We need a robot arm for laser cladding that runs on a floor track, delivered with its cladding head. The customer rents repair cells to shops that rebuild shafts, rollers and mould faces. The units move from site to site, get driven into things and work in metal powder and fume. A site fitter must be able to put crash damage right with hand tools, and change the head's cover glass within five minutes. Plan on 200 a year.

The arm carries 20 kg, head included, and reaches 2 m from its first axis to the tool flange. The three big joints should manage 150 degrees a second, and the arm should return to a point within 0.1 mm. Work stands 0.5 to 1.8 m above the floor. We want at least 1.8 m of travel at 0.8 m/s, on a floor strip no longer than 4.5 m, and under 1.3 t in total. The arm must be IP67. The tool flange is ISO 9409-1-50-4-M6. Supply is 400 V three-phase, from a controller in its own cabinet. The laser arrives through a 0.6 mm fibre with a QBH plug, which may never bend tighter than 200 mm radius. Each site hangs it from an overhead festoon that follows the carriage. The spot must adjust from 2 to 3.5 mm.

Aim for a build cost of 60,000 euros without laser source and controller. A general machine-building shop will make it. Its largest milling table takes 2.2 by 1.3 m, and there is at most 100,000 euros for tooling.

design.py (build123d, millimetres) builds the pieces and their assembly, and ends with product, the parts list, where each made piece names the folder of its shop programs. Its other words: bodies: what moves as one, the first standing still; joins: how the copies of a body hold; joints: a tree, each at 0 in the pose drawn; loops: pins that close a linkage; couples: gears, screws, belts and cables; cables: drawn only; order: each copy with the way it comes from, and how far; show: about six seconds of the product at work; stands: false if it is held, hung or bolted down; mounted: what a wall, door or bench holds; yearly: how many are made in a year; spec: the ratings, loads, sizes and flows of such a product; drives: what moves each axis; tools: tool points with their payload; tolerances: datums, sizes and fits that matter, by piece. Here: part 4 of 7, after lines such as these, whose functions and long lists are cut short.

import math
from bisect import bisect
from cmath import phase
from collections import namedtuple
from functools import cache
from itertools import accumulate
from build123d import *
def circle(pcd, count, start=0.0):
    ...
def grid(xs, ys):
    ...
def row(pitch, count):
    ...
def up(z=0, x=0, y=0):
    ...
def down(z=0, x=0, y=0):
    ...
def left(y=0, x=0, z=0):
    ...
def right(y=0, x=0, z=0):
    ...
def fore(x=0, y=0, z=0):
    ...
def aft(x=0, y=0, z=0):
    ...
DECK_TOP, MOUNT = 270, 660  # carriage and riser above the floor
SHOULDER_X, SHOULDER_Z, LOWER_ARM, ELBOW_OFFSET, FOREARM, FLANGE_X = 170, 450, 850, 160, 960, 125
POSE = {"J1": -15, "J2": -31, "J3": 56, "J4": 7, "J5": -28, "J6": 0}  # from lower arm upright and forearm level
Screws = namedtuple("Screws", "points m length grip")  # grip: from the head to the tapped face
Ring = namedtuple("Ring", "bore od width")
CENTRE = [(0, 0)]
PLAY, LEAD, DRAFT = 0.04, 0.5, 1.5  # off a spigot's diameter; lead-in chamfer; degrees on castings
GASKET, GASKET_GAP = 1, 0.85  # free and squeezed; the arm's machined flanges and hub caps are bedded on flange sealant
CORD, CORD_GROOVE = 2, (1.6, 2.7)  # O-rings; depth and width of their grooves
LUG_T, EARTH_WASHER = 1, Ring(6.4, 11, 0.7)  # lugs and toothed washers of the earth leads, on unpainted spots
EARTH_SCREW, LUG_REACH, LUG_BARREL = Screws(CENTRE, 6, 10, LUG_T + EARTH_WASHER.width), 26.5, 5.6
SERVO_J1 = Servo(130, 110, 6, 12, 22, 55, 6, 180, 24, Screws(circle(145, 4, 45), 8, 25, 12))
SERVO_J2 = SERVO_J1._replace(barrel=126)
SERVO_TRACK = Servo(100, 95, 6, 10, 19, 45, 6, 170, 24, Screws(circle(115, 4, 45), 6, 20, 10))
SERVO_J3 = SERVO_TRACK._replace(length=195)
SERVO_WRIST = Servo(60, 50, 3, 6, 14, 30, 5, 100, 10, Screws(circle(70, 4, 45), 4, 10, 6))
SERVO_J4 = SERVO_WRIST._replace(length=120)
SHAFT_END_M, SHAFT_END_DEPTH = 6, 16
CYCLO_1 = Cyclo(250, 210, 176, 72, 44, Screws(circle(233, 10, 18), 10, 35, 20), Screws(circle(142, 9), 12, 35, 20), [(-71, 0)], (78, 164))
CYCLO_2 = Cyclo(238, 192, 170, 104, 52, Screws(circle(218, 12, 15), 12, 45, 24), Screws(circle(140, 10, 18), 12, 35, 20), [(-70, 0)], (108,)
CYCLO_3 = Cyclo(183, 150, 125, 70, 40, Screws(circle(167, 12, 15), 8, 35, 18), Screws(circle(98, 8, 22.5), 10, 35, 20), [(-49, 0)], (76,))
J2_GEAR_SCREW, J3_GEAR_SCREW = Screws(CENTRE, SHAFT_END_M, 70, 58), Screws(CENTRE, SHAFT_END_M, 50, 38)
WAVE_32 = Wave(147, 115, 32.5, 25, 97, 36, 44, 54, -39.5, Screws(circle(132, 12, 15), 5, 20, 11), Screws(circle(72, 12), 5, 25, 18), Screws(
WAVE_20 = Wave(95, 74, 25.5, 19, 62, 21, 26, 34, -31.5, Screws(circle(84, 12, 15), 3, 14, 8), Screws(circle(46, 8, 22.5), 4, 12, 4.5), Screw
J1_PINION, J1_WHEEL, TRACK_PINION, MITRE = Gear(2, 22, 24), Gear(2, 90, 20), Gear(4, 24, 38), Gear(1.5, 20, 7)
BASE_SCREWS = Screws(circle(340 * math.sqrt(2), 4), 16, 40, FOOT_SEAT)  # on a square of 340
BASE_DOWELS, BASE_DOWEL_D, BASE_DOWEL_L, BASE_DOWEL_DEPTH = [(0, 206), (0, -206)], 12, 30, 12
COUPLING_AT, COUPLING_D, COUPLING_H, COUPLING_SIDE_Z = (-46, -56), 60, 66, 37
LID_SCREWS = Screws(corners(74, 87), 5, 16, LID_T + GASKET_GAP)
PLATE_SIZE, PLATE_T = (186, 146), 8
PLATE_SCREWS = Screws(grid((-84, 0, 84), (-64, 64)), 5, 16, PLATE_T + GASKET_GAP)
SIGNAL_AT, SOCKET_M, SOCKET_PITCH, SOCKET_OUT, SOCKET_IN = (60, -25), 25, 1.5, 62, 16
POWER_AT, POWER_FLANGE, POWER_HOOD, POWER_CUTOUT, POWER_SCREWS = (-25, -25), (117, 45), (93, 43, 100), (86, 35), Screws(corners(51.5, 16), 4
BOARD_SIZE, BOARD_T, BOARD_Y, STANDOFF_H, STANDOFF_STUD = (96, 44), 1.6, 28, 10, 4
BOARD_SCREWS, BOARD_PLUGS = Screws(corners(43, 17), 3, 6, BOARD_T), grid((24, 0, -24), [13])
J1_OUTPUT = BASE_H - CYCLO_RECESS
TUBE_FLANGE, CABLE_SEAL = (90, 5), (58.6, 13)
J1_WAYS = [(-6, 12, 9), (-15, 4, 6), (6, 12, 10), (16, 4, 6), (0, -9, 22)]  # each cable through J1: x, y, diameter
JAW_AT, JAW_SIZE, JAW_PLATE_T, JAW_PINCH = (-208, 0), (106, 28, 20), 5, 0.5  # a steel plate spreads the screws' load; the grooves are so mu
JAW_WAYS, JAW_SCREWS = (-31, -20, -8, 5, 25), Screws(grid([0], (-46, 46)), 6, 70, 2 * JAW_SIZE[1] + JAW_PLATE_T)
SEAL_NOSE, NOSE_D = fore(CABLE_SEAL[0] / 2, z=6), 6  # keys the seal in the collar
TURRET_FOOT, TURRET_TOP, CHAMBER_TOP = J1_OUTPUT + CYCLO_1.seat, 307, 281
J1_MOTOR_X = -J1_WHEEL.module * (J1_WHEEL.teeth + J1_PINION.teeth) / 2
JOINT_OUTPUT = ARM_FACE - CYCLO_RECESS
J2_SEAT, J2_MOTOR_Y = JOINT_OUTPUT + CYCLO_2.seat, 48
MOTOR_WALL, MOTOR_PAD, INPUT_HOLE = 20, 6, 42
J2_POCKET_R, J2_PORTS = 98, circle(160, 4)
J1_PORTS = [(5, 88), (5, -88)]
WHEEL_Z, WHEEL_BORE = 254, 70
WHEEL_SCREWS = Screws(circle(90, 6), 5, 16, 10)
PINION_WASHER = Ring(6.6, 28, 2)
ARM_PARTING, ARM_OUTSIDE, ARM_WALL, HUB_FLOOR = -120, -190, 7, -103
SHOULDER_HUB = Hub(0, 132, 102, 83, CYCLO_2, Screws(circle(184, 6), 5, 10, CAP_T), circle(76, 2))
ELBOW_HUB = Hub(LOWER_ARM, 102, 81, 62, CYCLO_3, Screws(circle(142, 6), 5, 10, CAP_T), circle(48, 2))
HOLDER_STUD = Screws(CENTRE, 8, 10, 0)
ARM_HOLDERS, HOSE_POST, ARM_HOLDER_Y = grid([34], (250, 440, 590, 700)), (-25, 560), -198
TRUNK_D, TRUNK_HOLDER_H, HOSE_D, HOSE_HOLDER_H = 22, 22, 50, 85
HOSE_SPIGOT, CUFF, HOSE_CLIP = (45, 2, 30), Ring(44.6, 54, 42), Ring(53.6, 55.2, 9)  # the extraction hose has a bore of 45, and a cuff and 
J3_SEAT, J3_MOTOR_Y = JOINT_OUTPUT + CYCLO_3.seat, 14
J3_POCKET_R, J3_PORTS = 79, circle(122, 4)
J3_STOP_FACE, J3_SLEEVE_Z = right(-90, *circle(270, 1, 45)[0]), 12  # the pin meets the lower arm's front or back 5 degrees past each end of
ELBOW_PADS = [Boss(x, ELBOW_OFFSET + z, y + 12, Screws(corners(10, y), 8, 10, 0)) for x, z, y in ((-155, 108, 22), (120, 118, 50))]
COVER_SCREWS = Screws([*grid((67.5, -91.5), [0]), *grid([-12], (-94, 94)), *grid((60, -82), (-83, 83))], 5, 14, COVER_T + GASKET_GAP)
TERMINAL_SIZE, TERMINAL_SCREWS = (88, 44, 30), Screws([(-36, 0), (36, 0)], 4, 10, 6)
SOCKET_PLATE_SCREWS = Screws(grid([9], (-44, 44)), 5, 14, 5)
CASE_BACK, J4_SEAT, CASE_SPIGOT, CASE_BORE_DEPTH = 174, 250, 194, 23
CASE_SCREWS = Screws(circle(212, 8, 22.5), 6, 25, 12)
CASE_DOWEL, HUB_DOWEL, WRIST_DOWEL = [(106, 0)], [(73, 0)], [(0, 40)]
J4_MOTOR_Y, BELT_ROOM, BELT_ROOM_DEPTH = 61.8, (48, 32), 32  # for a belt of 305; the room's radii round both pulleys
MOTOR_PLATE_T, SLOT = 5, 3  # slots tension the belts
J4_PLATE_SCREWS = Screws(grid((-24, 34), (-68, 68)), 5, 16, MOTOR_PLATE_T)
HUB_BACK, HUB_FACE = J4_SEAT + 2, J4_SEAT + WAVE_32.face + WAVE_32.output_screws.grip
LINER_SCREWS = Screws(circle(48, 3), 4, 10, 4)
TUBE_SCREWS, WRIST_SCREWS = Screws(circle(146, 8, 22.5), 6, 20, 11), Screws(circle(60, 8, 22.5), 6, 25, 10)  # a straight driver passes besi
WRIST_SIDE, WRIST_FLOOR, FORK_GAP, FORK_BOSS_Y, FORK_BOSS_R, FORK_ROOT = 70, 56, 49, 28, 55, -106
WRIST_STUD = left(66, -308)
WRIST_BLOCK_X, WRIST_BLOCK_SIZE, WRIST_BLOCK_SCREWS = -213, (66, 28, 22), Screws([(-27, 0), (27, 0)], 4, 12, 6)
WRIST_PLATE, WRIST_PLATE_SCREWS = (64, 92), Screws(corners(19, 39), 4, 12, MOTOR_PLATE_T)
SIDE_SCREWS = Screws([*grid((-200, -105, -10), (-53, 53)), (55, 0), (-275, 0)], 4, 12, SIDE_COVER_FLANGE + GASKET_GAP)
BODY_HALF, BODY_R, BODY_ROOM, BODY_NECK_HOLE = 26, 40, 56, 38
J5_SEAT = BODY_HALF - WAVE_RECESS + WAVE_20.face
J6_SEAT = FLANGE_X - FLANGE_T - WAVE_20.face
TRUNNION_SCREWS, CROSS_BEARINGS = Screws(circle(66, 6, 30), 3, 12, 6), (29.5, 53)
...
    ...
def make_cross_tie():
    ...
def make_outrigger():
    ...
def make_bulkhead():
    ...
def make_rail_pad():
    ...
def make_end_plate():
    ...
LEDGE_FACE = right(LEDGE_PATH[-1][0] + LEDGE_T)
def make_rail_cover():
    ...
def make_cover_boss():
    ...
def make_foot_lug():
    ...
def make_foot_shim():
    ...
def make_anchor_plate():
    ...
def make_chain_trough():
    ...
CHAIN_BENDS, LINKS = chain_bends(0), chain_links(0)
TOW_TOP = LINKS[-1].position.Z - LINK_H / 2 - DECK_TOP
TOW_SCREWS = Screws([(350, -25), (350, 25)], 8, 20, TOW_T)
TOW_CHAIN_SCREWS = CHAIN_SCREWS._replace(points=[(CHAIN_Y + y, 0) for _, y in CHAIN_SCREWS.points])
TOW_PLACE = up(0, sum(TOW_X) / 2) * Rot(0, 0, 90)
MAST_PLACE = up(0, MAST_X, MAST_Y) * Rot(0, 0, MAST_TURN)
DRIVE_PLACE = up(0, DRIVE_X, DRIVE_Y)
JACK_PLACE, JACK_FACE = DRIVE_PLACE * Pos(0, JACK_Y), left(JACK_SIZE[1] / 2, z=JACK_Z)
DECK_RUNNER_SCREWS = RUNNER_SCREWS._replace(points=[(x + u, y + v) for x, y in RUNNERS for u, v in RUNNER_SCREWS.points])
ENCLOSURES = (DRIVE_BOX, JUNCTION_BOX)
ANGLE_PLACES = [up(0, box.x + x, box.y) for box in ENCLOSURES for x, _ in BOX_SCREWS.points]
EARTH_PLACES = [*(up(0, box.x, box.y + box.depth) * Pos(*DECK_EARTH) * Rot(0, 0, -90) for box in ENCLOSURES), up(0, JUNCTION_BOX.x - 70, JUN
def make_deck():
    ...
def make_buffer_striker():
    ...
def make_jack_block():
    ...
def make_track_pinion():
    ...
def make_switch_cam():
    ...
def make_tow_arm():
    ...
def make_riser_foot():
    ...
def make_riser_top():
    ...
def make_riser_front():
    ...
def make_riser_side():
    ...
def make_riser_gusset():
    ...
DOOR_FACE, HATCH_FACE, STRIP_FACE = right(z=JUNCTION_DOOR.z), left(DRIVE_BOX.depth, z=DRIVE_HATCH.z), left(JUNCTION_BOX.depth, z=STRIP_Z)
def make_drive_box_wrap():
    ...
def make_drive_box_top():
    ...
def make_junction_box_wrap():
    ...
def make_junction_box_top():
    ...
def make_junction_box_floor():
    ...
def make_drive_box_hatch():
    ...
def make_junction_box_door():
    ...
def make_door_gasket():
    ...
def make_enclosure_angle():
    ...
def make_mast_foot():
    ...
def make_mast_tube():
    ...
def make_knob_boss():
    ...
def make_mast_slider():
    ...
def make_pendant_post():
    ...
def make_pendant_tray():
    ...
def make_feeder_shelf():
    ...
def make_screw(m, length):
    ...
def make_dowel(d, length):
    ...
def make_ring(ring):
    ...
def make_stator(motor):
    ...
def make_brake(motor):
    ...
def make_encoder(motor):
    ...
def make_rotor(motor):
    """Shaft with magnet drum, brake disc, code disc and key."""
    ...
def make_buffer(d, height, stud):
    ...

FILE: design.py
def make_socket():
    with BuildPart() as socket:
        turned([(0, -SOCKET_IN), (SOCKET_M / 2, -SOCKET_IN), (SOCKET_M / 2, 0), (17, 0), (17, 14), (23, 14), (23, 38), (19, 40), (17, SOCKET_OUT), (0, SOCKET_OUT)])
        pad(hexagon(38), 0, 6)
    return socket.part


def make_power_connector(back=SOCKET_IN):
    """Bulkhead housing and insert, with the plug's hood latched on."""
    with BuildPart() as connector:
        length, width, height = POWER_HOOD
        pad(panel(*POWER_FLANGE, 4), GASKET_GAP, POWER_SCREWS.grip)
        pad(panel(POWER_CUTOUT[0] - 1, POWER_CUTOUT[1] - 1, 3), -back, GASKET_GAP)
        pad(panel(length, width, 6), GASKET_GAP, height - 20)
        pad(panel(length - 30, width + 8, 2), 14, 34)
        pad(hexagon(40), height - 20, height)
        cleared(up(POWER_SCREWS.grip), POWER_SCREWS)
    return connector.part


def make_connector_gasket():
    with BuildPart() as gasket:
        pad(panel(*POWER_FLANGE, 4), 0, GASKET)
        pad(panel(*POWER_CUTOUT, 3), 0, GASKET, mode=CUT)
        cleared(up(GASKET), POWER_SCREWS)
    return gasket.part


def make_standoff():
    with BuildPart() as post:
        pad(hexagon(5.5), 0, STANDOFF_H)
        Cylinder(BOARD_SCREWS.m / 2, STANDOFF_STUD, align=HIGH)
        drilled(up(STANDOFF_H), CENTRE, BOARD_SCREWS.m, 6)
    return post.part


def make_holder(*rings, stud=HOLDER_STUD, post=17):
    """Split rings (diameter, height) that grip conduits along y, on a post with a stud."""
    with BuildPart() as holder:
        Cylinder(stud.m / 2, stud.length, align=HIGH)
        pad(hexagon(post), 0, rings[-1][1])
        for d, height in rings:
            pad(discs(d + 14), -11, 11, left(z=height))
        for d, height in rings:
            pad(discs(d), -12, 12, left(z=height), CUT)
    return holder.part


COUPLING_PORTS = up(COUPLING_H), left(COUPLING_D / 2, z=COUPLING_SIDE_Z)


def make_hose_coupling():
    """An elbow with a hose spigot on top and one at the side."""
    d, wall, length = HOSE_SPIGOT
    with BuildPart() as coupling:
        Cylinder(HOLDER_STUD.m / 2, HOLDER_STUD.length, align=HIGH)
        Cylinder(COUPLING_D / 2, COUPLING_H, align=LOW)
        for port in COUPLING_PORTS:
            pad(discs(d), -COUPLING_D / 2, length, port)
        pad(discs(d - 2 * wall), 12, COUPLING_H + length, mode=CUT)
        pad(discs(d - 2 * wall - 1), -COUPLING_D / 2, length, COUPLING_PORTS[1], CUT)
    return coupling.part


def make_hose_clip():
    with BuildPart() as clip:
        add(make_ring(HOSE_CLIP))
        pad(discs(8), -11, 11, left(0, HOSE_CLIP.od / 2 + 3.5, HOSE_CLIP.width / 2))
    return clip.part


def make_powder_splitter():
    with BuildPart() as splitter:
        Cylinder(HOLDER_STUD.m / 2, HOLDER_STUD.length, align=HIGH)
        pad(hexagon(13), 0, SPLITTER_AXIS.position.Z)
        turned([(0, -SPLITTER_L / 2), (13, -SPLITTER_L / 2), (13, 9), (6, 16), (6, SPLITTER_L / 2), (0, SPLITTER_L / 2)], SPLITTER_AXIS)
        turned([(0, 2), (5.5, -10), (8.5, -10), (2, 6), (2, SPLITTER_L / 2), (0, SPLITTER_L / 2)], SPLITTER_AXIS, CUT)
        pad(discs(2.5, SPLITTER_WAYS), -SPLITTER_L / 2, -10, SPLITTER_AXIS, CUT)
    return splitter.part


def coil(points, wire):
    """A round wire through points."""
    path = Edge.make_spline(points)
    return Solid.sweep(Face(Wire.make_circle(wire / 2, Plane(path @ 0, z_dir=path % 0))), path, is_frenet=True)


WHIP_SCREW_FACE = fore(WHIP_CAP[0] / 2, z=WHIP_SOCKET / 2)


def whip_socket(at, height):
    """A cap that takes the whip's rod, with a thread for the screw that grips it."""
    pad(discs(WHIP_CAP[0]), 0, height, at)
    bore(at * down(), WHIP_HOLE, WHIP_SOCKET)
    drilled(at * WHIP_SCREW_FACE, CENTRE, WHIP_SET_SCREW.m, WHIP_CAP[0] / 2)


def make_whip_mount():
    od, wire, pitch, turns = WHIP_COIL
    with BuildPart() as mount:
        add(coil([Vector(*circle(od - wire, 12)[k % 12], WHIP_CAP[1] + pitch * k / 12) for k in range(12 * turns + 1)], wire))
        for end in (up(), down(WHIP_MOUNT_L)):
            pad(discs(od + 2), WHIP_CAP[1] - 4.5, WHIP_CAP[1] + 4.5, end)
            whip_socket(end, WHIP_CAP[1] - 4.5)
    return mount.part


def spiral_axis(turns):
    """A place on the spiral's middle line, so many turns from the clamp; it is straight in the clamp and droops beyond it."""
    run = turns * SPIRAL[2]
    straight = min(max(run, -GUIDE_CLAMP.width), GUIDE_CLAMP.width)
    return GUIDE_EYE * Pos(straight, 0, -SPIRAL_BEND) * Rot(0, math.degrees((run - straight) / SPIRAL_BEND), 0) * fore(z=SPIRAL_BEND)


def make_fibre_guide():
    od, wire, _, turns = SPIRAL
    with BuildPart() as guide:
        Cylinder(WHIP_D / 2, GUIDE_H, align=LOW)
        whip_socket(up(), WHIP_CAP[1])
        pad(discs(GUIDE_CLAMP.od), -GUIDE_CLAMP.width / 2, GUIDE_CLAMP.width / 2, GUIDE_EYE * fore())
        pad(discs(GUIDE_CLAMP.bore), -GUIDE_CLAMP.width / 2, GUIDE_CLAMP.width / 2, GUIDE_EYE * fore(), CUT)
        add(coil([(spiral_axis(k / 12 - SPIRAL_BACK) * Pos(*circle(od - wire, 12)[k % 12])).position for k in range(12 * turns + 1)], wire))
    return guide.part


def make_fitting():
    with BuildPart() as fitting:
        Cylinder(PORT.m / 2, PORT.length, align=HIGH)
        pad(hexagon(12), 0, 4)
        Cylinder(5.9, FITTING_H, align=LOW)
        Hole(1.5)
    return fitting.part


def make_union():
    with BuildPart() as union:
        Cylinder(UNION_THREAD[0] / 2, UNION_THREAD[1], align=HIGH)
        pad(hexagon(17), 0, UNION_H - 4)
        Cylinder(5.9, UNION_H, align=LOW)
        Hole(2)
    return union.part


def make_collimator():
    width, height = QBH_JACKET
    with BuildPart() as collimator:
        turned(COLLIMATOR)
        pad(panel(width, width, 9), -height / 2, height / 2, up(QBH_JACKET_Z))
        add(up(QBH_JACKET_Z - 4) * make_ring(Ring(12, 17, 8)), mode=CUT)
        for port in WATER_PORTS:
            tapped(port, PORT)
        cleared(up(COLLIMATOR_SCREWS.grip), COLLIMATOR_SCREWS)
        drilled(down(-SEAT_DEPTH), CENTRE, BEAM_HOLE, 28)
    return collimator.part


def make_optic(thickness):
    with BuildPart() as glass:
        Cylinder(LENS_D / 2, thickness, align=LOW)
    return glass.part


def make_pyrometer():
    with BuildPart() as sensor:
        pad(panel(18, 14, 3), SENSOR.position.Z, 0)
        pad(discs(18), -SENSOR_L / 2, SENSOR_L / 2, SENSOR)
        drilled(SENSOR * up(SENSOR_L / 2), CENTRE, 13, 4)
        tapped(up(), THUMB_SCREW)
    return sensor.part


def make_thumb_screw():
    with BuildPart() as screw:
        r = THUMB_SCREW.m / 2
        turned([(0, -THUMB_SCREW.length), (r, -THUMB_SCREW.length), (r, 0), (6, 0), (6, 10), (12, 10), (12, 15, 1), (0, 15)])
    return screw.part


def rail_outline(play=0):
    side = [(RAIL_W / 2 + play, 0), (RAIL_W / 2 + play, 9), (10 + play, 13), (10 + play, 17), (RAIL_W / 2 + play, 21), (RAIL_W / 2 + play, RAIL_H + play)]
    return outline(side + [(-y, z) for y, z in side[::-1]])


def make_rail():
    with BuildPart() as rail:
        pad(rail_outline(), -RAIL_L / 2, RAIL_L / 2, fore())
        cleared(up(RAIL_SCREWS.grip), RAIL_SCREWS)
        spotted(up(RAIL_SCREWS.grip), RAIL_SCREWS, RAIL_H)
    return rail.part


def make_runner_block():
    with BuildPart() as block:
        pad(panel(*RUNNER, 3), 6, RUNNER_H)
        pad(panel(RUNNER_OILER, RUNNER[1] - 6, x=(RUNNER[0] + RUNNER_OILER) / 2), 7, RUNNER_H - 5)
        pad(rail_outline(0.03), -RUNNER[0], RUNNER[0], fore(), CUT)
        drilled(up(RUNNER_H), RUNNER_SCREWS.points, RUNNER_SCREWS.m, RUNNER_THREAD)
    return block.part


def make_rack():
    m = TRACK_PINION.module
    pitch, slope = math.pi * m, math.tan(math.radians(20))
    gap = [(-pitch / 4 - m * slope, m), (-pitch / 4 + 1.25 * m * slope, -1.25 * m), (pitch / 4 - 1.25 * m * slope, -1.25 * m), (pitch / 4 + m * slope, m)]
    end = pitch * (RACK_TEETH + 1) / 2
    with BuildPart() as rack:
        teeth = [(x + u, RACK_LINE + v) for x in row(pitch, RACK_TEETH + 1) for u, v in gap]
        pad(outline([(-end, -RACK_BACK), (-end, RACK_LINE + m), *teeth, (end, RACK_LINE + m), (end, -RACK_BACK)]), 0, RACK_H)
        cleared(up(RACK_SCREWS.grip), RACK_SCREWS)
        spotted(up(RACK_SCREWS.grip), RACK_SCREWS, RACK_H)
    return rack.part


PINION_DROP, SUN_D, SUN_L = DECK_TOP - TRACK_PINION_Z, 18, 24


def make_gearbox_case():
    with BuildPart() as case:
        pad(panel(130, 130, 14), 0, GEARBOX_SCREWS.grip)
        pad(discs(GEARBOX_PILOT - PLAY), -16, 0)
        pad(discs(112), 0, GEARBOX_H - 18)
        pad(panel(SERVO_TRACK.square, SERVO_TRACK.square, 12), GEARBOX_H - 18, GEARBOX_H)
        pad(slots(GEARBOX_SCREWS, 90), 0, GEARBOX_SCREWS.grip, mode=CUT)
        bore(up(GEARBOX_H), SERVO_TRACK.pilot, SERVO_TRACK.pilot_h + 0.5)
        tapped(up(GEARBOX_H), SERVO_TRACK.screws)
        drilled(up(52.1), CENTRE, 90, 32.2)
        Hole(20 + PLAY / 2)
    return case.part


def make_gearbox_output():
    with BuildPart() as shaft:
        pad(discs(GEARBOX_SHAFT - 0.02), -PINION_DROP + 0.5, 0)
        pad(discs(40), TRACK_PINION.width - PINION_DROP, 20)
        pad(discs(88), 20, 52)
        shaft_key(GEARBOX_SHAFT, GEARBOX_KEY, 3 - PINION_DROP, TRACK_PINION.width - 3 - PINION_DROP)
        drilled(down(-PINION_DROP), CENTRE, 10, 24)
        drilled(up(52), CENTRE, SUN_D + PLAY, SUN_L)
    return shaft.part


def make_gearbox_input():
    with BuildPart() as hub:
        start = SERVO_TRACK.pilot_h + 1
        pad(discs(40), start, GEARBOX_H - 52 - PLAY)
        pad(discs(SUN_D), start, GEARBOX_H - 52 + SUN_L - PLAY)
        pad(discs(SERVO_TRACK.shaft), start, SERVO_TRACK.shaft_l + 1, mode=CUT)
        keyway(SERVO_TRACK.shaft, SERVO_TRACK.key, start, SERVO_TRACK.shaft_l)
    return hub.part


def make_felt_pinion():
    with BuildPart() as pinion:
        pad(toothed(FELT_PINION), 0, FELT_PINION.width)
        Hole(FELT_AXLE_D / 2 + 0.05)
    return pinion.part


def make_felt_axle():
    """Measured from the deck's top. Grease comes down its bore and out through a cross hole into the felt."""
    r, low, high = FELT_AXLE_D / 2, -PINION_DROP - 0.2, FELT_PINION.width - PINION_DROP + 0.2
    with BuildPart() as axle:
        turned([(0, 0), (FELT_STUD.m / 2, 0), (FELT_STUD.m / 2, -DECK_T), (2 * r, -DECK_T), (2 * r, high), (r, high), (r, low), (0, low)])
        pad(hexagon(19), low - 5, low)
        ported(up(), -(low + high) / 2, 4)
        pad(discs(3), -r, r, fore(z=(low + high) / 2 + 2), CUT)
    return axle.part


def make_chain_link(bars=(-1, 1)):
    """Cranked side plates, with a pin at the origin and an eye a pitch further on. An end link has one bar, which is screwed down."""
    r, half, pin, bar = LINK_H / 2, LINK_W / 2, 22, CHAIN_SCREWS.grip
    with BuildPart() as link:
        for side in (left(), right()):
            for x, y0, y1 in ((0, half - 12, half - 6.1), (LINK_PITCH, half - 5.9, half)):
                pad(discs(LINK_H, [(x, 0)]), y0, y1, side)
                pad(panel(LINK_PITCH / 2, LINK_H, x=x / 2 + LINK_PITCH / 4), y0, y1, side)
            pad(panel(LINK_PITCH - LINK_H - 4, LINK_H, x=LINK_PITCH / 2), half - 12, half, side)
            pad(discs(pin - 0.2), half - 7, half + 0.2, side)
            pad(discs(PIN_HEAD[0]), half + 0.2, half + PIN_HEAD[1], side)
            pad(discs(pin, [(LINK_PITCH, 0)]), half - 7, half, side, CUT)
        for z in bars:
            pad(panel(LINK_PITCH - LINK_H - 4, LINK_W, x=LINK_PITCH / 2), z * (r - bar), z * r)
        if len(bars) == 1:
            cleared(up(r), CHAIN_SCREWS, LINK_H)
    return link.part


def make_chain_clamp():
    with BuildPart() as clamp:
        Box(16, LINK_W - 24, HOSE_D + 8)
        for y, d in CHAIN_WAYS.values():
            drilled(fore(8), [(y, 0)], d, 16)
    return clamp.part


def make_ring_terminal():
    with BuildPart() as terminal:
        pad(discs(12), 0, LUG_T)
        pad(panel(15, 4, x=7.5), 0, LUG_T)
        pad(discs(LUG_BARREL - 0.2), 13, LUG_REACH, fore(z=LUG_BARREL / 2))
        Hole(3.2)
    return terminal.part


def make_nut(m, across, height):
    with BuildPart() as nut:
        pad(hexagon(across), 0, height)
        Hole(m / 2)
    return nut.part


def make_limit_switch():
    with BuildPart() as switch:
        Cylinder(SWITCH_M / 2, SWITCH_L, align=LOW)
        pad(hexagon(17), DECK_TOP - SWITCH_Z, DECK_TOP - SWITCH_Z + 4)
    return switch.part


SWITCH_Z = RAIL_Z + CAM_SIZE[2] + 2


def make_terminals(size, screws):
    with BuildPart() as block:
        Box(*size[:2], screws.grip, align=LOW)
        Box(size[0] - 28, *size[1:], align=LOW)
        cleared(up(screws.grip), screws)
    return block.part


def make_panel_unit(profile, handle=0):
    """A unit whose threaded neck stands in a hole of 22.5."""
    with BuildPart() as unit:
        turned([(0, -24), (11, -24), (11, 0), *profile])
        if handle:
            pad(panel(12, handle, 4), profile[-1][1], profile[-1][1] + 16, Rot(0, 0, -40))
    return unit.part


def make_lubricator():
    with BuildPart() as pump:
        add(make_panel_unit(OILER))
        pad(discs(OILER_THREAD[0]), 0, OILER_THREAD[2], up(OILER[-1][1]))
    return pump.part


def make_lubricator_lid():
    with BuildPart() as lid:
        turned([(0, 0), *OILER_LID])
        pad(discs(OILER_THREAD[0]), -OILER_THREAD[2], 0)
    return lid.part


def make_panel_nut():
    with BuildPart() as nut:
        pad(hexagon(28), 0, 5)
        Hole(11)
    return nut.part


def make_grommet(ways):
    with BuildPart() as grommet:
        r = CABLE_NOTCH[0] / 2
        turned([(0, 4), (r + 3, 4), (r + 3, 0), (r, 0), (r, -SHEET_T), (r + 1, -SHEET_T), (r + 1, -SHEET_T - 2), (0, -SHEET_T - 2)])
        for x, z, d in ways.values():
            drilled(up(4), [(x, -z)], d, 10)
    return grommet.part


def make_cable_seal():
    with BuildPart() as seal:
        size, height = CABLE_SEAL
        Cylinder(size / 2, height, align=LOW)
        pad(discs(NOSE_D), -1, 1.5, SEAL_NOSE)
        for x, y, d in J1_WAYS:
            drilled(up(height), [(x, y)], d, height)
    return seal.part


KNOB_STUD = 36


def make_star_knob():
    with BuildPart() as knob:
        turned([(0, 0), (KNOB_M / 2, 0), (KNOB_M / 2, KNOB_STUD), (10, KNOB_STUD), (12, KNOB_STUD + 14), (31, KNOB_STUD + 16), (31, KNOB_STUD + 30, 5), (0, KNOB_STUD + 30)])
        drilled(up(KNOB_STUD + 30), circle(68, 5), 20, 20)
    return knob.part


def make_feeder():
    with BuildPart() as feeder:
        pad(panel(152, 100, 6), 0, FEEDER_SCREWS.grip)
        pad(panel(116, 100, 10), 0, 112)
        turned([(0, 112), (26, 112), (46, 135), (46, FEEDER_H), (0, FEEDER_H)])
        cleared(up(FEEDER_SCREWS.grip), FEEDER_SCREWS)
    return feeder.part


def make_hopper_lid():
    with BuildPart() as lid:
        turned([(0, 0), (45, 0), (45, 16, 4), (9, 18), (9, 36), (0, 36)])
    return lid.part


def make_pendant():
    """A flat case with a round wing for the right hand; it lies on its lower edge and on the grip at its back."""
    width, height, depth = PENDANT_CASE
    with BuildPart() as case:
        pad(panel(width, height, 26), -depth, 0)
        pad(discs(PENDANT_WING, [(PENDANT_WING_X, 0)]), -depth, 0)
        blend(case, 20)
        fillet([edge for face in case.faces().filter_by(Axis.Z) for edge in face.edges()], 9)
    with BuildPart() as pendant:
        pad(outline([(-80, 10), (-62, -PENDANT_GRIP, 24), (62, -PENDANT_GRIP, 24), (80, 10)]), -16, 16, PENDANT_BACK)
        pad(panel(86, PENDANT_GRIP - 46, 16, y=-PENDANT_GRIP / 2), -16, 16, PENDANT_BACK, CUT)
        add(PENDANT_FACE * case.part)
        split(bisect_by=Plane.XY)
        pad(panel(150, 116, 4, x=-14), -3, 0, PENDANT_FACE, CUT)  # screen
        turned([(0, 0), (17, 0), (7, 10), (7, 22), (13, 26), (11, 38), (0, 38)], PENDANT_FACE * up(0, 122, -14))  # joystick
        turned([(0, 0), (12, 0), (12, 10), (18, 10), (18, 22, 5), (0, 22)], PENDANT_FACE * up(0, 104, 44))  # stop button
        pad(discs(13, grid([78], row(20, 4))), 0, 2, PENDANT_FACE * Pos(0, -16))  # keys
        turned([(0, -10), (11, -10), (7, PENDANT_NECK), (0, PENDANT_NECK)], PENDANT_OUTLET)
    return pendant.part


# ---- Where the links and drives stand
DECK = up(DECK_TOP)
BASE = up(MOUNT) * Rot(0, 0, -90)
TURRET = BASE * Rot(0, 0, POSE["J1"])
ARM = TURRET * Pos(SHOULDER_X, 0, SHOULDER_Z) * Rot(0, POSE["J2"], 0)
ELBOW = ARM * up(LOWER_ARM) * Rot(0, POSE["J3"], 0)
NOSE = ELBOW * up(ELBOW_OFFSET)
FORE = NOSE * Rot(POSE["J4"], 0, 0)
WRIST = FORE * Pos(FOREARM, 0, 0)
HAND = WRIST * Rot(0, POSE["J5"], 0)
TOOL = HAND * Pos(FLANGE_X, 0, 0) * Rot(POSE["J6"], 0, 0)
HEAD = TOOL * Pos(HEAD_X, 0, 0)
BARREL = HEAD * up(BLOCK_Z[0] + BLOCK_H / 2 - SEAT_DEPTH)
MAST, GEARBOX, TOW = DECK * MAST_PLACE, DECK * DRIVE_PLACE, DECK * TOW_PLACE
SHELF = up(SHELF_Z) * MAST_PLACE * Pos(-SLIDER_SHIFT, 0)
FEEDER = SHELF * up(SHELF_SIZE[2])
NEAR_BOX, FAR_BOX = (DECK * Pos(box.x, box.y) for box in ENCLOSURES)
NEAR_GROMMET, FAR_GROMMET = (DECK * left(box.y + box.depth, box.x, CABLE_NOTCH[1]) for box in ENCLOSURES)
STAND = up(0, *STAND_AT) * Rot(0, 0, 180)
PENDANT = STAND * up(PENDANT_POST[2] + TRAY_T)
PANEL_FACES = [*(FAR_BOX * right(-GASKET_GAP - DOOR_T, x, z) for x, z in PANEL_HOLES), FAR_BOX * up(JUNCTION_BOX.height, 0, OILER_Y)]
DOOR, HATCH, STRIP = FAR_BOX * DOOR_FACE, NEAR_BOX * HATCH_FACE, FAR_BOX * STRIP_FACE * down(-SHEET_T)
JOINT_FACES = [side(BED_X, z=BEAM_Z + BEAM[1] - JOINT_SIZE[1] / 2) for side in (aft, fore)]
STRIKERS = [side(x, y, DECK_TOP - STRIKER[1] / 2) for side, x in zip((aft, fore), DECK_X) for y in (-END_BUFFER_Y, END_BUFFER_Y)]
RISER, FELT = DECK * up(-RISER_SEAT), DECK * GREASE_PLACE
FOOT_PLACES = [Pos(BED_X + x, 0) * Rot(0, 0, turn) * Pos(0, FOOT_Y) for x in FEET for turn in (180, 0)]
LEDGES = [up(0, BED_X + x) for x in row(BED_L / 2, 2)]
END_FACES = [fore(BED_X - BED_L / 2), aft(BED_X + BED_L / 2)]
PLATE = BASE * BOX_FACE * up(GASKET_GAP)
BOARD = PLATE * Pos(0, BOARD_Y) * down(-STANDOFF_H)
J1_CASE, J1_CARRIER = TURRET * down(J1_OUTPUT), BASE * down(J1_OUTPUT)
J2_CASE, J2_CARRIER = TURRET * right(JOINT_OUTPUT, SHOULDER_X, SHOULDER_Z), ARM * right(JOINT_OUTPUT)
J3_CASE, J3_CARRIER = ELBOW * right(JOINT_OUTPUT), ARM * right(JOINT_OUTPUT, z=LOWER_ARM)
J1_GEAR = TURRET * up(WHEEL_Z) * Rot(0, 0, 180 / J1_WHEEL.teeth)
J4_UNIT, J4_OUTPUT, J4_MOUNT = NOSE * fore(J4_SEAT), FORE * fore(J4_SEAT), NOSE * fore(CASE_BACK - MOTOR_PLATE_T)
J5_UNIT, J5_OUTPUT = WRIST * right(J5_SEAT), HAND * right(J5_SEAT)
J6_UNIT, J6_OUTPUT = HAND * fore(J6_SEAT), TOOL * fore(J6_SEAT - FLANGE_X)
STUB = HAND * fore() * Rot(0, 0, 180 / MITRE.teeth)
CROSS = HAND * right() * Rot(0, 0, 180 - 360 / MITRE.teeth)
J1_MOTOR = TURRET * down(TURRET_TOP, J1_MOTOR_X) * Rot(0, 0, 180)
J2_MOTOR = TURRET * right(J2_MOTOR_Y, SHOULDER_X, SHOULDER_Z) * Rot(0, 0, 90)
J3_MOTOR = ELBOW * right(J3_MOTOR_Y)
J4_MOTOR = J4_MOUNT * Pos(J4_MOTOR_Y, 0)
J5_MOTOR, J6_MOTOR = WRIST * J5_PLATE_FACE, WRIST * J6_PLATE_FACE
J7_MOTOR = GEARBOX * down(GEARBOX_H) * Rot(0, 0, 90)
PULLEYS = [J4_MOTOR, J5_MOTOR, J6_MOTOR]
SOCKETS, WRIST_BLOCK = ELBOW * SOCKET_PLATE_FACE, WRIST * WRIST_BLOCK_FACE
TERMINALS = SOCKETS * TERMINAL_FACE
TWIN_GLANDS = [ELBOW * GLAND_FACES[1], SOCKETS * up(SOCKET_PLATE_SCREWS.grip) * Rot(0, 0, -90), WRIST * WRIST_GLAND_FACE * Rot(0, 0, 90)]
WHIP = ELBOW * up(ELBOW_PADS[0].top, ELBOW_PADS[0].x)
WHIP_MOUNT = WHIP * Rot(0, 0, WHIP_TURN) * whip_axis(WHIP_STUB - WHIP_SOCKET)
WHIP_ROD = WHIP_MOUNT * up(WHIP_MOUNT_L - WHIP_SOCKET)
GUIDE = WHIP_ROD * up(WHIP_L - WHIP_SOCKET) * Rot(0, 0, GUIDE_TURN)
WHIP_SCREW_FACES = [at * WHIP_SCREW_FACE for at in (WHIP_MOUNT, WHIP_MOUNT * down(WHIP_MOUNT_L), GUIDE)]
J2_STOP_PLACE, J3_STOP_PLACE = ARM * J2_STOP_FACE, ELBOW * J3_STOP_FACE
PLUG_PLACES = [*(TURRET * up(CHAMBER_TOP + 10, x, y) for x, y in J1_PORTS),
               *(TURRET * J2_MOTOR_FACE * up(-MOTOR_PAD, x, y) for x, y in J2_PORTS),
               *(ARM * right(HUB_FLOOR, x, hub.z + z) for hub in (SHOULDER_HUB, ELBOW_HUB) for x, z in hub.ports),
               *(ELBOW * J3_MOTOR_FACE * up(-MOTOR_PAD, x, y) for x, y in J3_PORTS),
               BASE * DRAIN_FACE * up(-4), *(HAND * port * up(-1) for port in BODY_PORTS)]
LOWER_BLOCK, UPPER_BLOCK, CAP = HEAD * up(BLOCK_Z[0]), HEAD * up(BLOCK_Z[1]), HEAD * down(BRACKET_Z[0] - CAP_GAP)
DRAWER, SPLITTER = LOWER_BLOCK * up(DRAWER_Z), UPPER_BLOCK * BLOCK_STUD
CELL, COLLIMATOR_PLACE = BARREL * up(FOCUS_Z - CELL_SCREW_Z), HEAD * up(BRACKET_Z[1])
CENTRING_PLACES = [LOWER_BLOCK * face * up(CENTRING_SCREW.length - CENTRING_WALL - CENTRING) for face in CENTRING_FACES]
FITTINGS = {"shield": LOWER_BLOCK * SHIELD_PORT, "purge": UPPER_BLOCK * PURGE_PORT, "water in": COLLIMATOR_PLACE * WATER_PORTS[0], "jumper start": COLLIMATOR_PLACE * WATER_PORTS[1],
            "jumper end": CAP * JACKET_PORTS[0], "water out": CAP * JACKET_PORTS[1], **{f"powder {k}": CAP * port for k, port in enumerate(POWDER_PORTS)}}
HOSE_HOLDER = ARM * right(ARM_HOLDER_Y, *HOSE_POST)
SLEEVE_HOLDERS = [aft(RISER_WALL - RISER_BODY[0] / 2, z=RISER_Z) * RISER_STUD * Rot(0, 0, -90), WRIST * WRIST_STUD * Rot(0, 0, -90), TOOL * fore() * BRACKET_STUD]
HOOD = CAP * down(CAP_FLANGE)
SIDE_ARM_PLACE = HOOD * Pos(*SIDE_ARM_AT) * Rot(0, 0, SIDE_ARM_TURN)
PYROMETER, CABLE_POST = SIDE_ARM_PLACE * Pos(SENSOR_X, 0), SIDE_ARM_PLACE * up(SIDE_ARM[2]) * Rot(0, 0, -135)

LAST_OUTRIGGER = up(CHAIN_Z - LINK_H / 2 - TROUGH_T, OUTRIGGERS[-1], CHAIN_Y) * Rot(0, 0, 90)
BULKHEAD = aft(BULKHEAD_X, CHAIN_Y)
SUPPLY = BULKHEAD * up(BULKHEAD_T)
COUPLINGS = [BASE * LID_FACE * up(LID_SCREWS.grip, *COUPLING_AT), LAST_OUTRIGGER * Pos(-CHAIN_WAYS["extraction"][0], 0)]
CUFFS = [COUPLINGS[1] * COUPLING_PORTS[1], *(COUPLINGS[0] * port for port in COUPLING_PORTS[::-1]), HOOD * Pos(*HOSE_AT, 3)]  # from the bed to the head
BED_LUGS, BOX_LUGS = [BULKHEAD * at for at in BED_EARTHS], [DECK * Pos(box.x, box.y) * left(box.depth, *BOX_EARTH) * Rot(0, 0, 90) for box in ENCLOSURES]
# Each clocking dowel: its place, the piece that it is pressed into, and the body that carries it.
FLANGE_DOWELS = [(ELBOW * CASE_FACE * Pos(*CASE_DOWEL[0]), "Elbow housing", "elbow"), (J4_OUTPUT * up(WAVE_32.face, *WAVE_32.dowel[0]), "J4 reducer output", "forearm"),
                 (FORE * fore(HUB_FACE, *HUB_DOWEL[0]), "Forearm hub", "forearm"), (WRIST * WRIST_FACE * Pos(*WRIST_DOWEL[0]), "Wrist housing", "forearm"),
                 (J5_OUTPUT * up(WAVE_20.face, *WAVE_20.dowel[0]), "J5 reducer output", "wrist"), (J6_OUTPUT * up(WAVE_20.face, *WAVE_20.dowel[0]), "J6 reducer output", "tool"),
                 *((LOWER_BLOCK * BLOCK_BACK * Pos(x, y), "Drawer block", "tool") for x, y in BLOCK_DOWELS)]
CARRIAGE_LUGS = [*(DECK * at for at in EARTH_PLACES), BASE * BASE_EARTH]
LUGS = [*BED_LUGS, *CARRIAGE_LUGS, *BOX_LUGS]
FACE_RING_Z = CORD / 2 - CORD_GROOVE[0]

# Each set of screws: its pattern, the tapped faces that it enters, and the body that carries it.
SCREWS = {
    "Levelling screw": (LEVEL_SCREW, [at * up(BEAM_Z) for at in FOOT_PLACES], "bed"),
    "Hold-down screw": (HOLD_SCREWS, [at * up(ANCHOR_SIZE[2]) for at in FOOT_PLACES], "bed"),
    "Bed joint screw": (JOINT_SCREWS, JOINT_FACES, "bed"),
    "Rail screw": (RAIL_SCREWS, [up(RAIL_Z, BED_X, y) for y in (-RAIL_Y, RAIL_Y)], "bed"),
    "Rail cover screw": (LEDGE_SCREWS, [at * LEDGE_FACE for at in LEDGES], "bed"),
    "Rack screw": (RACK_SCREWS, [up(RAIL_Z, RACK_X, RACK_Y)], "bed"),
    "Cam screw": (CAM_SCREWS, [up(RAIL_Z, x, -RACK_Y) for x in CAM_X], "bed"),
    "Chain anchor screw": (CHAIN_SCREWS._replace(length=CHAIN_SCREWS.length + TROUGH_T, grip=CHAIN_SCREWS.grip + TROUGH_T), [LINKS[0] * up(-LINK_H / 2 - TROUGH_T)], "bed"),
    "Supply connector screw": (POWER_SCREWS, [SUPPLY * Pos(*SUPPLY_AT)], "bed"),
    "Bed earth screw": (EARTH_SCREW, BED_LUGS, "bed"),
    "Earth screw": (EARTH_SCREW, CARRIAGE_LUGS, "carriage"),
    "Enclosure earth screw": (EARTH_SCREW._replace(grip=EARTH_SCREW.grip + SHEET_T), [at * up(-SHEET_T) for at in BOX_LUGS], "carriage"),
    "Angle screw": (ANGLE_SCREW, [DECK * at for at in ANGLE_PLACES], "carriage"),
    "Runner screw": (DECK_RUNNER_SCREWS, [up(RAIL_Z + RUNNER_H)], "carriage"),
    "Gearbox screw": (GEARBOX_SCREWS, [GEARBOX], "carriage"),
    "Jack block screw": (JACK_BLOCK_SCREWS, [DECK * JACK_PLACE], "carriage"),
    "Jack screw": (JACK_SCREW, [DECK * JACK_PLACE * JACK_FACE], "carriage"),
    "Track motor screw": (SERVO_TRACK.screws, [J7_MOTOR * down()], "carriage"),
    "Track pinion screw": (Screws(CENTRE, 10, 25, TRACK_WASHER.width), [GEARBOX * down(-PINION_DROP)], "track pinion"),
    "Tow arm screw": (TOW_SCREWS, [TOW], "carriage"),
    "Chain tow screw": (TOW_CHAIN_SCREWS, [TOW * up(TOW_TOP)], "carriage"),
    "Riser screw": (RISER_SCREWS, [RISER], "carriage"),
    "Enclosure screw": (BOX_SCREWS, [NEAR_BOX * Pos(0, DRIVE_BOX.depth), FAR_BOX * Pos(0, JUNCTION_BOX.depth)], "carriage"),
    "Terminal strip screw": (STRIP_SCREWS._replace(grip=STRIP_SCREWS.grip + SHEET_T), [STRIP * up(-SHEET_T)], "carriage"),
    "Door screw": (JUNCTION_DOOR.screws, [DOOR * up(-SHEET_T)], "carriage"),
    "Hatch screw": (DRIVE_HATCH.screws, [HATCH * up(-SHEET_T)], "carriage"),
    "Mast screw": (MAST_SCREWS, [MAST], "carriage"),
    "Feeder screw": (FEEDER_SCREWS, [FEEDER], "carriage"),
    "Base screw": (BASE_SCREWS, [BASE], "carriage"),
    "Lid screw": (LID_SCREWS, [BASE * LID_FACE], "carriage"),
    "Connector plate screw": (PLATE_SCREWS, [BASE * BOX_FACE], "carriage"),
    "Power connector screw": (POWER_SCREWS, [PLATE * up(PLATE_T, *POWER_AT)], "carriage"),
    "Board screw": (BOARD_SCREWS, [BOARD], "carriage"),
    "Jaw screw": (JAW_SCREWS, [BASE * JAW_FACE], "carriage"),
    "J1 output screw": (CYCLO_1.output_screws, [J1_CARRIER], "carriage"),
    "J1 case screw": (CYCLO_1.case_screws, [TURRET * J1_FACE], "turret"),
    "J1 motor screw": (SERVO_J1.screws, [J1_MOTOR * down()], "turret"),
    "J1 pinion screw": (Screws(CENTRE, SHAFT_END_M, 16, PINION_WASHER.width), [J1_MOTOR * up(SERVO_J1.shaft_l)], "J1 rotor"),
    "Centre gear screw": (WHEEL_SCREWS, [J1_GEAR], "J1 input"),
    "J2 case screw": (CYCLO_2.case_screws, [TURRET * J2_FACE], "turret"),
    "J2 motor screw": (SERVO_J2.screws, [J2_MOTOR * down()], "turret"),
    "J2 gear screw": (J2_GEAR_SCREW, [J2_MOTOR * up(SERVO_J2.shaft_l)], "J2 rotor"),
    "J2 output screw": (CYCLO_2.output_screws, [J2_CARRIER], "lower arm"),
    "J3 output screw": (CYCLO_3.output_screws, [J3_CARRIER], "lower arm"),
    "Shoulder cap screw": (SHOULDER_HUB.cap_screws, [ARM * right(ARM_OUTSIDE)], "lower arm"),
    "Elbow cap screw": (ELBOW_HUB.cap_screws, [ARM * right(ARM_OUTSIDE, z=LOWER_ARM)], "lower arm"),
    "J3 case screw": (CYCLO_3.case_screws, [ELBOW * J3_FACE], "elbow"),
    "J3 motor screw": (SERVO_J3.screws, [J3_MOTOR * down()], "elbow"),
    "J3 gear screw": (J3_GEAR_SCREW, [J3_MOTOR * up(SERVO_J3.shaft_l)], "J3 rotor"),
    "Rear cover screw": (COVER_SCREWS, [ELBOW * COVER_FACE], "elbow"),
    "Whip screw": (WHIP_SCREWS, [WHIP], "elbow"),
    "Whip clamp screw": (WHIP_SET_SCREW, WHIP_SCREW_FACES, "elbow"),
    "Gear case screw": (CASE_SCREWS, [ELBOW * CASE_FACE], "elbow"),
    "J4 case screw": (WAVE_32.case_screws, [J4_UNIT], "elbow"),
    "J4 plate screw": (J4_PLATE_SCREWS, [J4_MOUNT * down(MOTOR_PLATE_T)], "elbow"),
    "J4 motor screw": (SERVO_J4.screws, [J4_MOTOR * down()], "elbow"),
    "Connector block screw": (TERMINAL_SCREWS, [TERMINALS], "elbow"),
    "Socket plate screw": (SOCKET_PLATE_SCREWS, [SOCKETS], "elbow"),
    "J4 pulley screw": (WAVE_32.input_screws, [J4_UNIT * down(WAVE_32.end_z)], "J4 input"),
    "J4 output screw": (WAVE_32.output_screws, [J4_OUTPUT * up(WAVE_32.face)], "forearm"),
    "Liner screw": (LINER_SCREWS, [FORE * fore(HUB_FACE)], "forearm"),
    "Forearm screw": (TUBE_SCREWS, [FORE * fore(HUB_FACE)], "forearm"),
    "Wrist screw": (WRIST_SCREWS, [WRIST * WRIST_FACE], "forearm"),
    "J5 case screw": (WAVE_20.case_screws, [J5_UNIT * down(WAVE_20.case_screws.grip)], "forearm"),
    "J5 motor screw": (SERVO_WRIST.screws, [J5_MOTOR * down()], "forearm"),
    "J6 motor screw": (SERVO_WRIST.screws, [J6_MOTOR * down()], "forearm"),
    "J5 plate screw": (WRIST_PLATE_SCREWS, [J5_MOTOR], "forearm"),
    "J6 plate screw": (WRIST_PLATE_SCREWS, [J6_MOTOR], "forearm"),
    "Retainer screw": (RETAINER_SCREWS, [WRIST * right(-WRIST_FLOOR)], "forearm"),
    "Wrist connector screw": (WRIST_BLOCK_SCREWS, [WRIST_BLOCK], "forearm"),
    "Left cover screw": (SIDE_SCREWS, [WRIST * left(WRIST_SIDE)], "forearm"),
    "Right cover screw": (SIDE_SCREWS, [WRIST * right(-WRIST_SIDE)], "forearm"),
    "J5 pulley screw": (WAVE_20.input_screws, [J5_UNIT * down(WAVE_20.end_z)], "J5 input"),
    "J5 output screw": (WAVE_20.output_screws, [J5_OUTPUT * up(WAVE_20.face)], "wrist"),
    "Trunnion screw": (TRUNNION_SCREWS, [HAND * right(-BODY_HALF)], "wrist"),
    "Cross shaft screw": (CROSS_SCREW, [CROSS * up(CROSS_END)], "cross shaft"),
    "J6 case screw": (WAVE_20.case_screws, [J6_UNIT], "wrist"),
    "Stub screw": (WAVE_20.input_screws, [STUB * down(J6_SEAT + WAVE_20.end_z)], "J6 input"),
    "J6 output screw": (WAVE_20.output_screws, [J6_OUTPUT * up(WAVE_20.face)], "tool"),
    "Bracket screw": (TOOL_SCREWS, [TOOL * fore()], "tool"),
    "Head screw": (BRACKET_SCREWS, [TOOL * aft(BRACKET_T)], "tool"),
    "Collimator screw": (COLLIMATOR_SCREWS, [COLLIMATOR_PLACE], "tool"),
    "Nozzle screw": (NOZZLE_SCREWS, [HEAD * down(BRACKET_Z[0])], "tool"),
    "Barrel screw": (BARREL_SCREWS, [BARREL * end for end in BARREL_ENDS], "tool"),
    "Drawer screw": (DRAWER_SCREWS, [LOWER_BLOCK * DRAWER_FACE], "tool"),
    "Focus screw": (FOCUS_SCREW, [CELL * CELL_FACE], "tool"),
    "Hood screw": (HOOD_SCREWS, [CAP * up(CAP_FLANGE)], "tool"),
}
WELD_NUTS = {"Hatch screw": ("Drive box top", 1, 4), "Door screw": ("Junction box wrap", 5, 14), "Terminal strip screw": ("Junction box top", 15, 16)}  # their sheet; first and last copy


def screwed(name):
    screws, faces, _ = SCREWS[name]
    return [face * up(screws.grip, x, y) * make_screw(screws.m, screws.length) for face in faces for x, y in screws.points]


def each(places, piece):
    return [place * piece for place in places]


if __name__ == "__main__":
    assembly = Compound(children=[
        *each(FOOT_PLACES, make_anchor_plate()),  # Anchor plate
        *each([at * up(ANCHOR_SIZE[2]) for at in FOOT_PLACES], make_foot_shim()),  # Foot shim
        *each([at * up(BEAM_Z - LUG_SIZE[2]) for at in FOOT_PLACES], make_foot_lug()),  # Foot lug
        *each([up(BEAM_Z + BEAM[1] / 2, BED_X + x, y) for x in row(BED_L - BEAM_L, 2) for y in (-BEAM_Y, BEAM_Y)], make_bed_beam()),  # Bed beam
        *each(JOINT_FACES, make_joint_plate()),  # Joint plate
        *each([JOINT_FACES[0] * up(-BASE_DOWEL_L / 2, x, y) for x, y in JOINT_DOWELS], make_dowel(BASE_DOWEL_D, BASE_DOWEL_L)),  # Bed dowel
        *each([up(BEAM_Z + TIE[1] / 2, BED_X + x) * Rot(0, 0, 90) for x in TIES], make_cross_tie()),  # Cross tie
        *each([at * up(-END_T) for at in END_FACES], make_end_plate()),  # End plate
        *each([up(RAIL_Z - PAD_SEAT, BED_X + x) * Rot(0, 0, turn) * Pos(0, -BEAM_Y) for x in row(PAD_L + PAD_GAP, 2) for turn in (0, 180)], make_rail_pad()),  # Rail pad
        *each([up(CHAIN_Z - LINK_H / 2 - TROUGH_T - OUTRIGGER[1] / 2, x, OUTRIGGER_Y) * Rot(0, 0, 90) for x in OUTRIGGERS], make_outrigger()),  # Outrigger
        up(CHAIN_Z - LINK_H / 2 - TROUGH_T, 0, CHAIN_Y) * Rot(0, 0, 90) * make_chain_trough(),  # Chain trough-1
        *each([up(RAIL_Z, BED_X, y) for y in (-RAIL_Y, RAIL_Y)], make_rail()),  # Rail
        up(RAIL_Z, RACK_X, RACK_Y) * make_rack(),  # Rack-1
        *each([at * LEDGE_FACE * Pos(x, z) for at in LEDGES for x, z in LEDGE_SCREWS.points], make_cover_boss()),  # Cover boss
        *each(LEDGES, make_rail_cover()),  # Rail cover
        *screwed("Rail cover screw"),  # Rail cover screw
        *each([up(RAIL_Z, x, -RACK_Y) for x in CAM_X], make_switch_cam()),  # Switch cam
        *each([at * Pos(x, y) for at in END_FACES for x, y in END_STUD.points], make_buffer(*END_BUFFER, END_STUD)),  # End buffer
        BULKHEAD * make_bulkhead(),  # Bulkhead-1
        SUPPLY * Pos(*SUPPLY_AT) * make_power_connector(SUPPLY_SHELL),  # Supply connector-1
        SUPPLY * Pos(*TRACK_POWER_AT) * make_socket(),  # Track power connector-1
        *each([SUPPLY * Pos(x, y) for x, y in SUPPLY_SOCKETS.values()], make_socket()),  # Signal connector
        *each([SUPPLY * Pos(x, y) for x, y in UNIONS], make_union()),  # Bulkhead union
        LINKS[0] * make_chain_link([-1]),  # Chain fixed end-1
        *each(LINKS[1:-1], make_chain_link()),  # Chain link
        LINKS[-1] * make_chain_link([1]),  # Chain moving end-1
        *each([LINKS[k] * Pos(CLAMP_X, 0) for k in (0, -1)], make_chain_clamp()),  # Cable clamp
        *each(LUGS, make_ring_terminal()),  # Earth terminal
        *each([at * up(LUG_T) for at in LUGS], make_ring(EARTH_WASHER)),  # Earth washer
        *each([at * down(-SHEET_T) for at in BOX_LUGS], make_nut(EARTH_SCREW.m, 10, 5.2)),  # Earth nut
        *each([up(RAIL_Z, x, y) for x, y in RUNNERS], make_runner_block()),  # Runner block
        DECK * up(-DECK_T) * make_deck(),  # Deck-1
        *each(STRIKERS, make_buffer_striker()),  # Buffer striker
        DECK * JACK_PLACE * make_jack_block(),  # Jack block-1
        FELT * make_felt_axle(),  # Felt pinion axle-1
        FELT * up(-PINION_DROP) * make_felt_pinion(),  # Felt pinion-1
        GEARBOX * make_gearbox_case(),  # Track gearbox case-1
        GEARBOX * make_gearbox_output(),  # Track gearbox output-1
        J7_MOTOR * make_gearbox_input(),  # Track gearbox input-1
        J7_MOTOR * make_stator(SERVO_TRACK),  # Track stator-1
        J7_MOTOR * make_rotor(SERVO_TRACK),  # Track rotor-1
        J7_MOTOR * make_brake(SERVO_TRACK),  # Track brake-1
        J7_MOTOR * make_encoder(SERVO_TRACK),  # Track encoder-1
        GEARBOX * up(-PINION_DROP) * make_track_pinion(),  # Track pinion-1
        GEARBOX * down(-PINION_DROP) * make_ring(TRACK_WASHER),  # Track pinion washer-1
        *each([up(SWITCH_Z, x, y) for x, y in SWITCHES], make_limit_switch()),  # Limit switch
        TOW * make_tow_arm(),  # Tow arm-1
        RISER * down(RISER_TOP_T) * make_riser_foot(),  # Riser foot-1
        *each([side * up(RISER_BODY[1] / 2 - RISER_WALL) for side in (right(z=RISER_Z), left(z=RISER_Z))], make_riser_front()),  # Riser front
        *each([side * up(RISER_BODY[0] / 2 - RISER_WALL) for side in (aft(z=RISER_Z), fore(z=RISER_Z))], make_riser_side()),  # Riser side
        *each([RISER * Rot(0, 0, turn) * fore(-RISER_WALL / 2, RISER_BODY[1] / 2, RISER_TOP_T) for turn in (180, 0)], make_riser_gusset()),  # Riser gusset
        up(MOUNT - RISER_TOP_T) * make_riser_top(),  # Riser top-1
        NEAR_BOX * make_drive_box_wrap(),  # Drive box wrap-1
        NEAR_BOX * make_drive_box_top(),  # Drive box top-1
        FAR_BOX * make_junction_box_wrap(),  # Junction box wrap-1
        FAR_BOX * make_junction_box_top(),  # Junction box top-1
        FAR_BOX * up(2 * SHEET_T) * make_junction_box_floor(),  # Junction box floor-1
        DOOR * make_door_gasket(),  # Door gasket-1
        DOOR * up(GASKET_GAP) * make_junction_box_door(),  # Junction box door-1
        HATCH * make_drive_box_hatch(),  # Drive box hatch-1
        *each([face * Pos(x, y) * down() for name in WELD_NUTS for face in SCREWS[name][1] for x, y in SCREWS[name][0].points], make_nut(STRIP_SCREWS.m, *WELD_NUT)),  # Weld nut
        *each([DECK * at for at in ANGLE_PLACES], make_enclosure_angle()),  # Enclosure angle
        NEAR_GROMMET * make_grommet(DRIVE_WAYS),  # Drive box grommet-1
        FAR_GROMMET * make_grommet(BOX_WAYS),  # Junction box grommet-1
        PANEL_FACES[0] * make_panel_unit(MAIN_SWITCH, 52),  # Main switch-1
        PANEL_FACES[1] * make_panel_unit(PILOT_LAMP),  # Pilot lamp-1
        PANEL_FACES[2] * make_lubricator(),  # Lubricator-1
        PANEL_FACES[2] * up(OILER[-1][1]) * round_tube(*OILER_CUP),  # Lubricator cup-1
        PANEL_FACES[2] * up(OILER[-1][1] + OILER_CUP[2]) * make_lubricator_lid(),  # Lubricator lid-1
        *each([at * down(-t) for at, t in zip(PANEL_FACES, (DOOR_T, DOOR_T, SHEET_T))], make_panel_nut()),  # Panel nut
        STRIP * make_terminals(STRIP_SIZE, STRIP_SCREWS),  # Terminal strip-1
        STAND * make_pendant_post(),  # Pendant post-1
        STAND * up(PENDANT_POST[2]) * make_pendant_tray(),  # Pendant tray-1
        PENDANT * make_pendant(),  # Teach pendant-1
        *each([MAST, STAND], make_mast_foot()),  # Mast foot
        MAST * make_mast_tube(),  # Mast tube-1
        SHELF * down() * make_mast_slider(),  # Mast slider-1
        *each([MAST * fore(MAST_TUBE[0] / 2, z=z) for z in KNOB_Z], make_knob_boss()),  # Knob boss
        *each([MAST * Rot(0, 0, TIE_ANGLE) * up(z, (TIE_BAND.bore - MAST_TUBE[0]) / 2) for z in TIE_Z], make_ring(TIE_BAND)),  # Cable tie
        *each([MAST * fore(MAST_SLIDER[0] / 2 - SLIDER_SHIFT, z=z) for z in KNOB_Z], make_star_knob()),  # Star knob
        SHELF * make_feeder_shelf(),  # Feeder shelf-1
        FEEDER * make_feeder(),  # Feeder drive-1
        FEEDER * up(FEEDER_H) * round_tube(*HOPPER),  # Feeder hopper-1
        FEEDER * up(FEEDER_H + HOPPER[2]) * make_hopper_lid(),  # Feeder lid-1
        BASE * make_base(),  # Base-1
        *each([BASE * up(-BASE_DOWEL_DEPTH, x, y) for x, y in BASE_DOWELS], make_dowel(BASE_DOWEL_D, BASE_DOWEL_L)),  # Base dowel
        BASE * LID_FACE * make_lid_gasket(),  # Lid gasket-1

        BASE * LID_FACE * up(GASKET_GAP) * make_box_lid(),  # Box lid-1
        *each(COUPLINGS, make_hose_coupling()),  # Hose coupling
        *each(CUFFS, make_ring(CUFF)),  # Hose cuff
        *each([at * up(10) * Rot(0, 0, -90) for at in CUFFS], make_hose_clip()),  # Hose clip
        BASE * BOX_FACE * make_plate_gasket(),  # Plate gasket-1
        PLATE * make_connector_plate(),  # Connector plate-1
        PLATE * up(PLATE_T, *SIGNAL_AT) * make_socket(),  # Base connector-1
        PLATE * up(PLATE_T, *POWER_AT) * make_power_connector(),  # Power connector-1
        *each([PLATE * up(PLATE_T, *POWER_AT), SUPPLY * Pos(*SUPPLY_AT)], make_connector_gasket()),  # Connector gasket
        *each([PLATE * down() * Pos(x, y) for x, y in BOARD_POSTS.points], make_standoff()),  # Standoff
        BOARD * make_battery_board(),  # Battery board-1
        *each([BASE * JAW_FACE * fore(z=JAW_SIZE[1]) * Rot(turn, 0, 0) * up(-JAW_SIZE[2] / 2) for turn in (0, 180)], make_harness_jaw()),  # Harness jaw
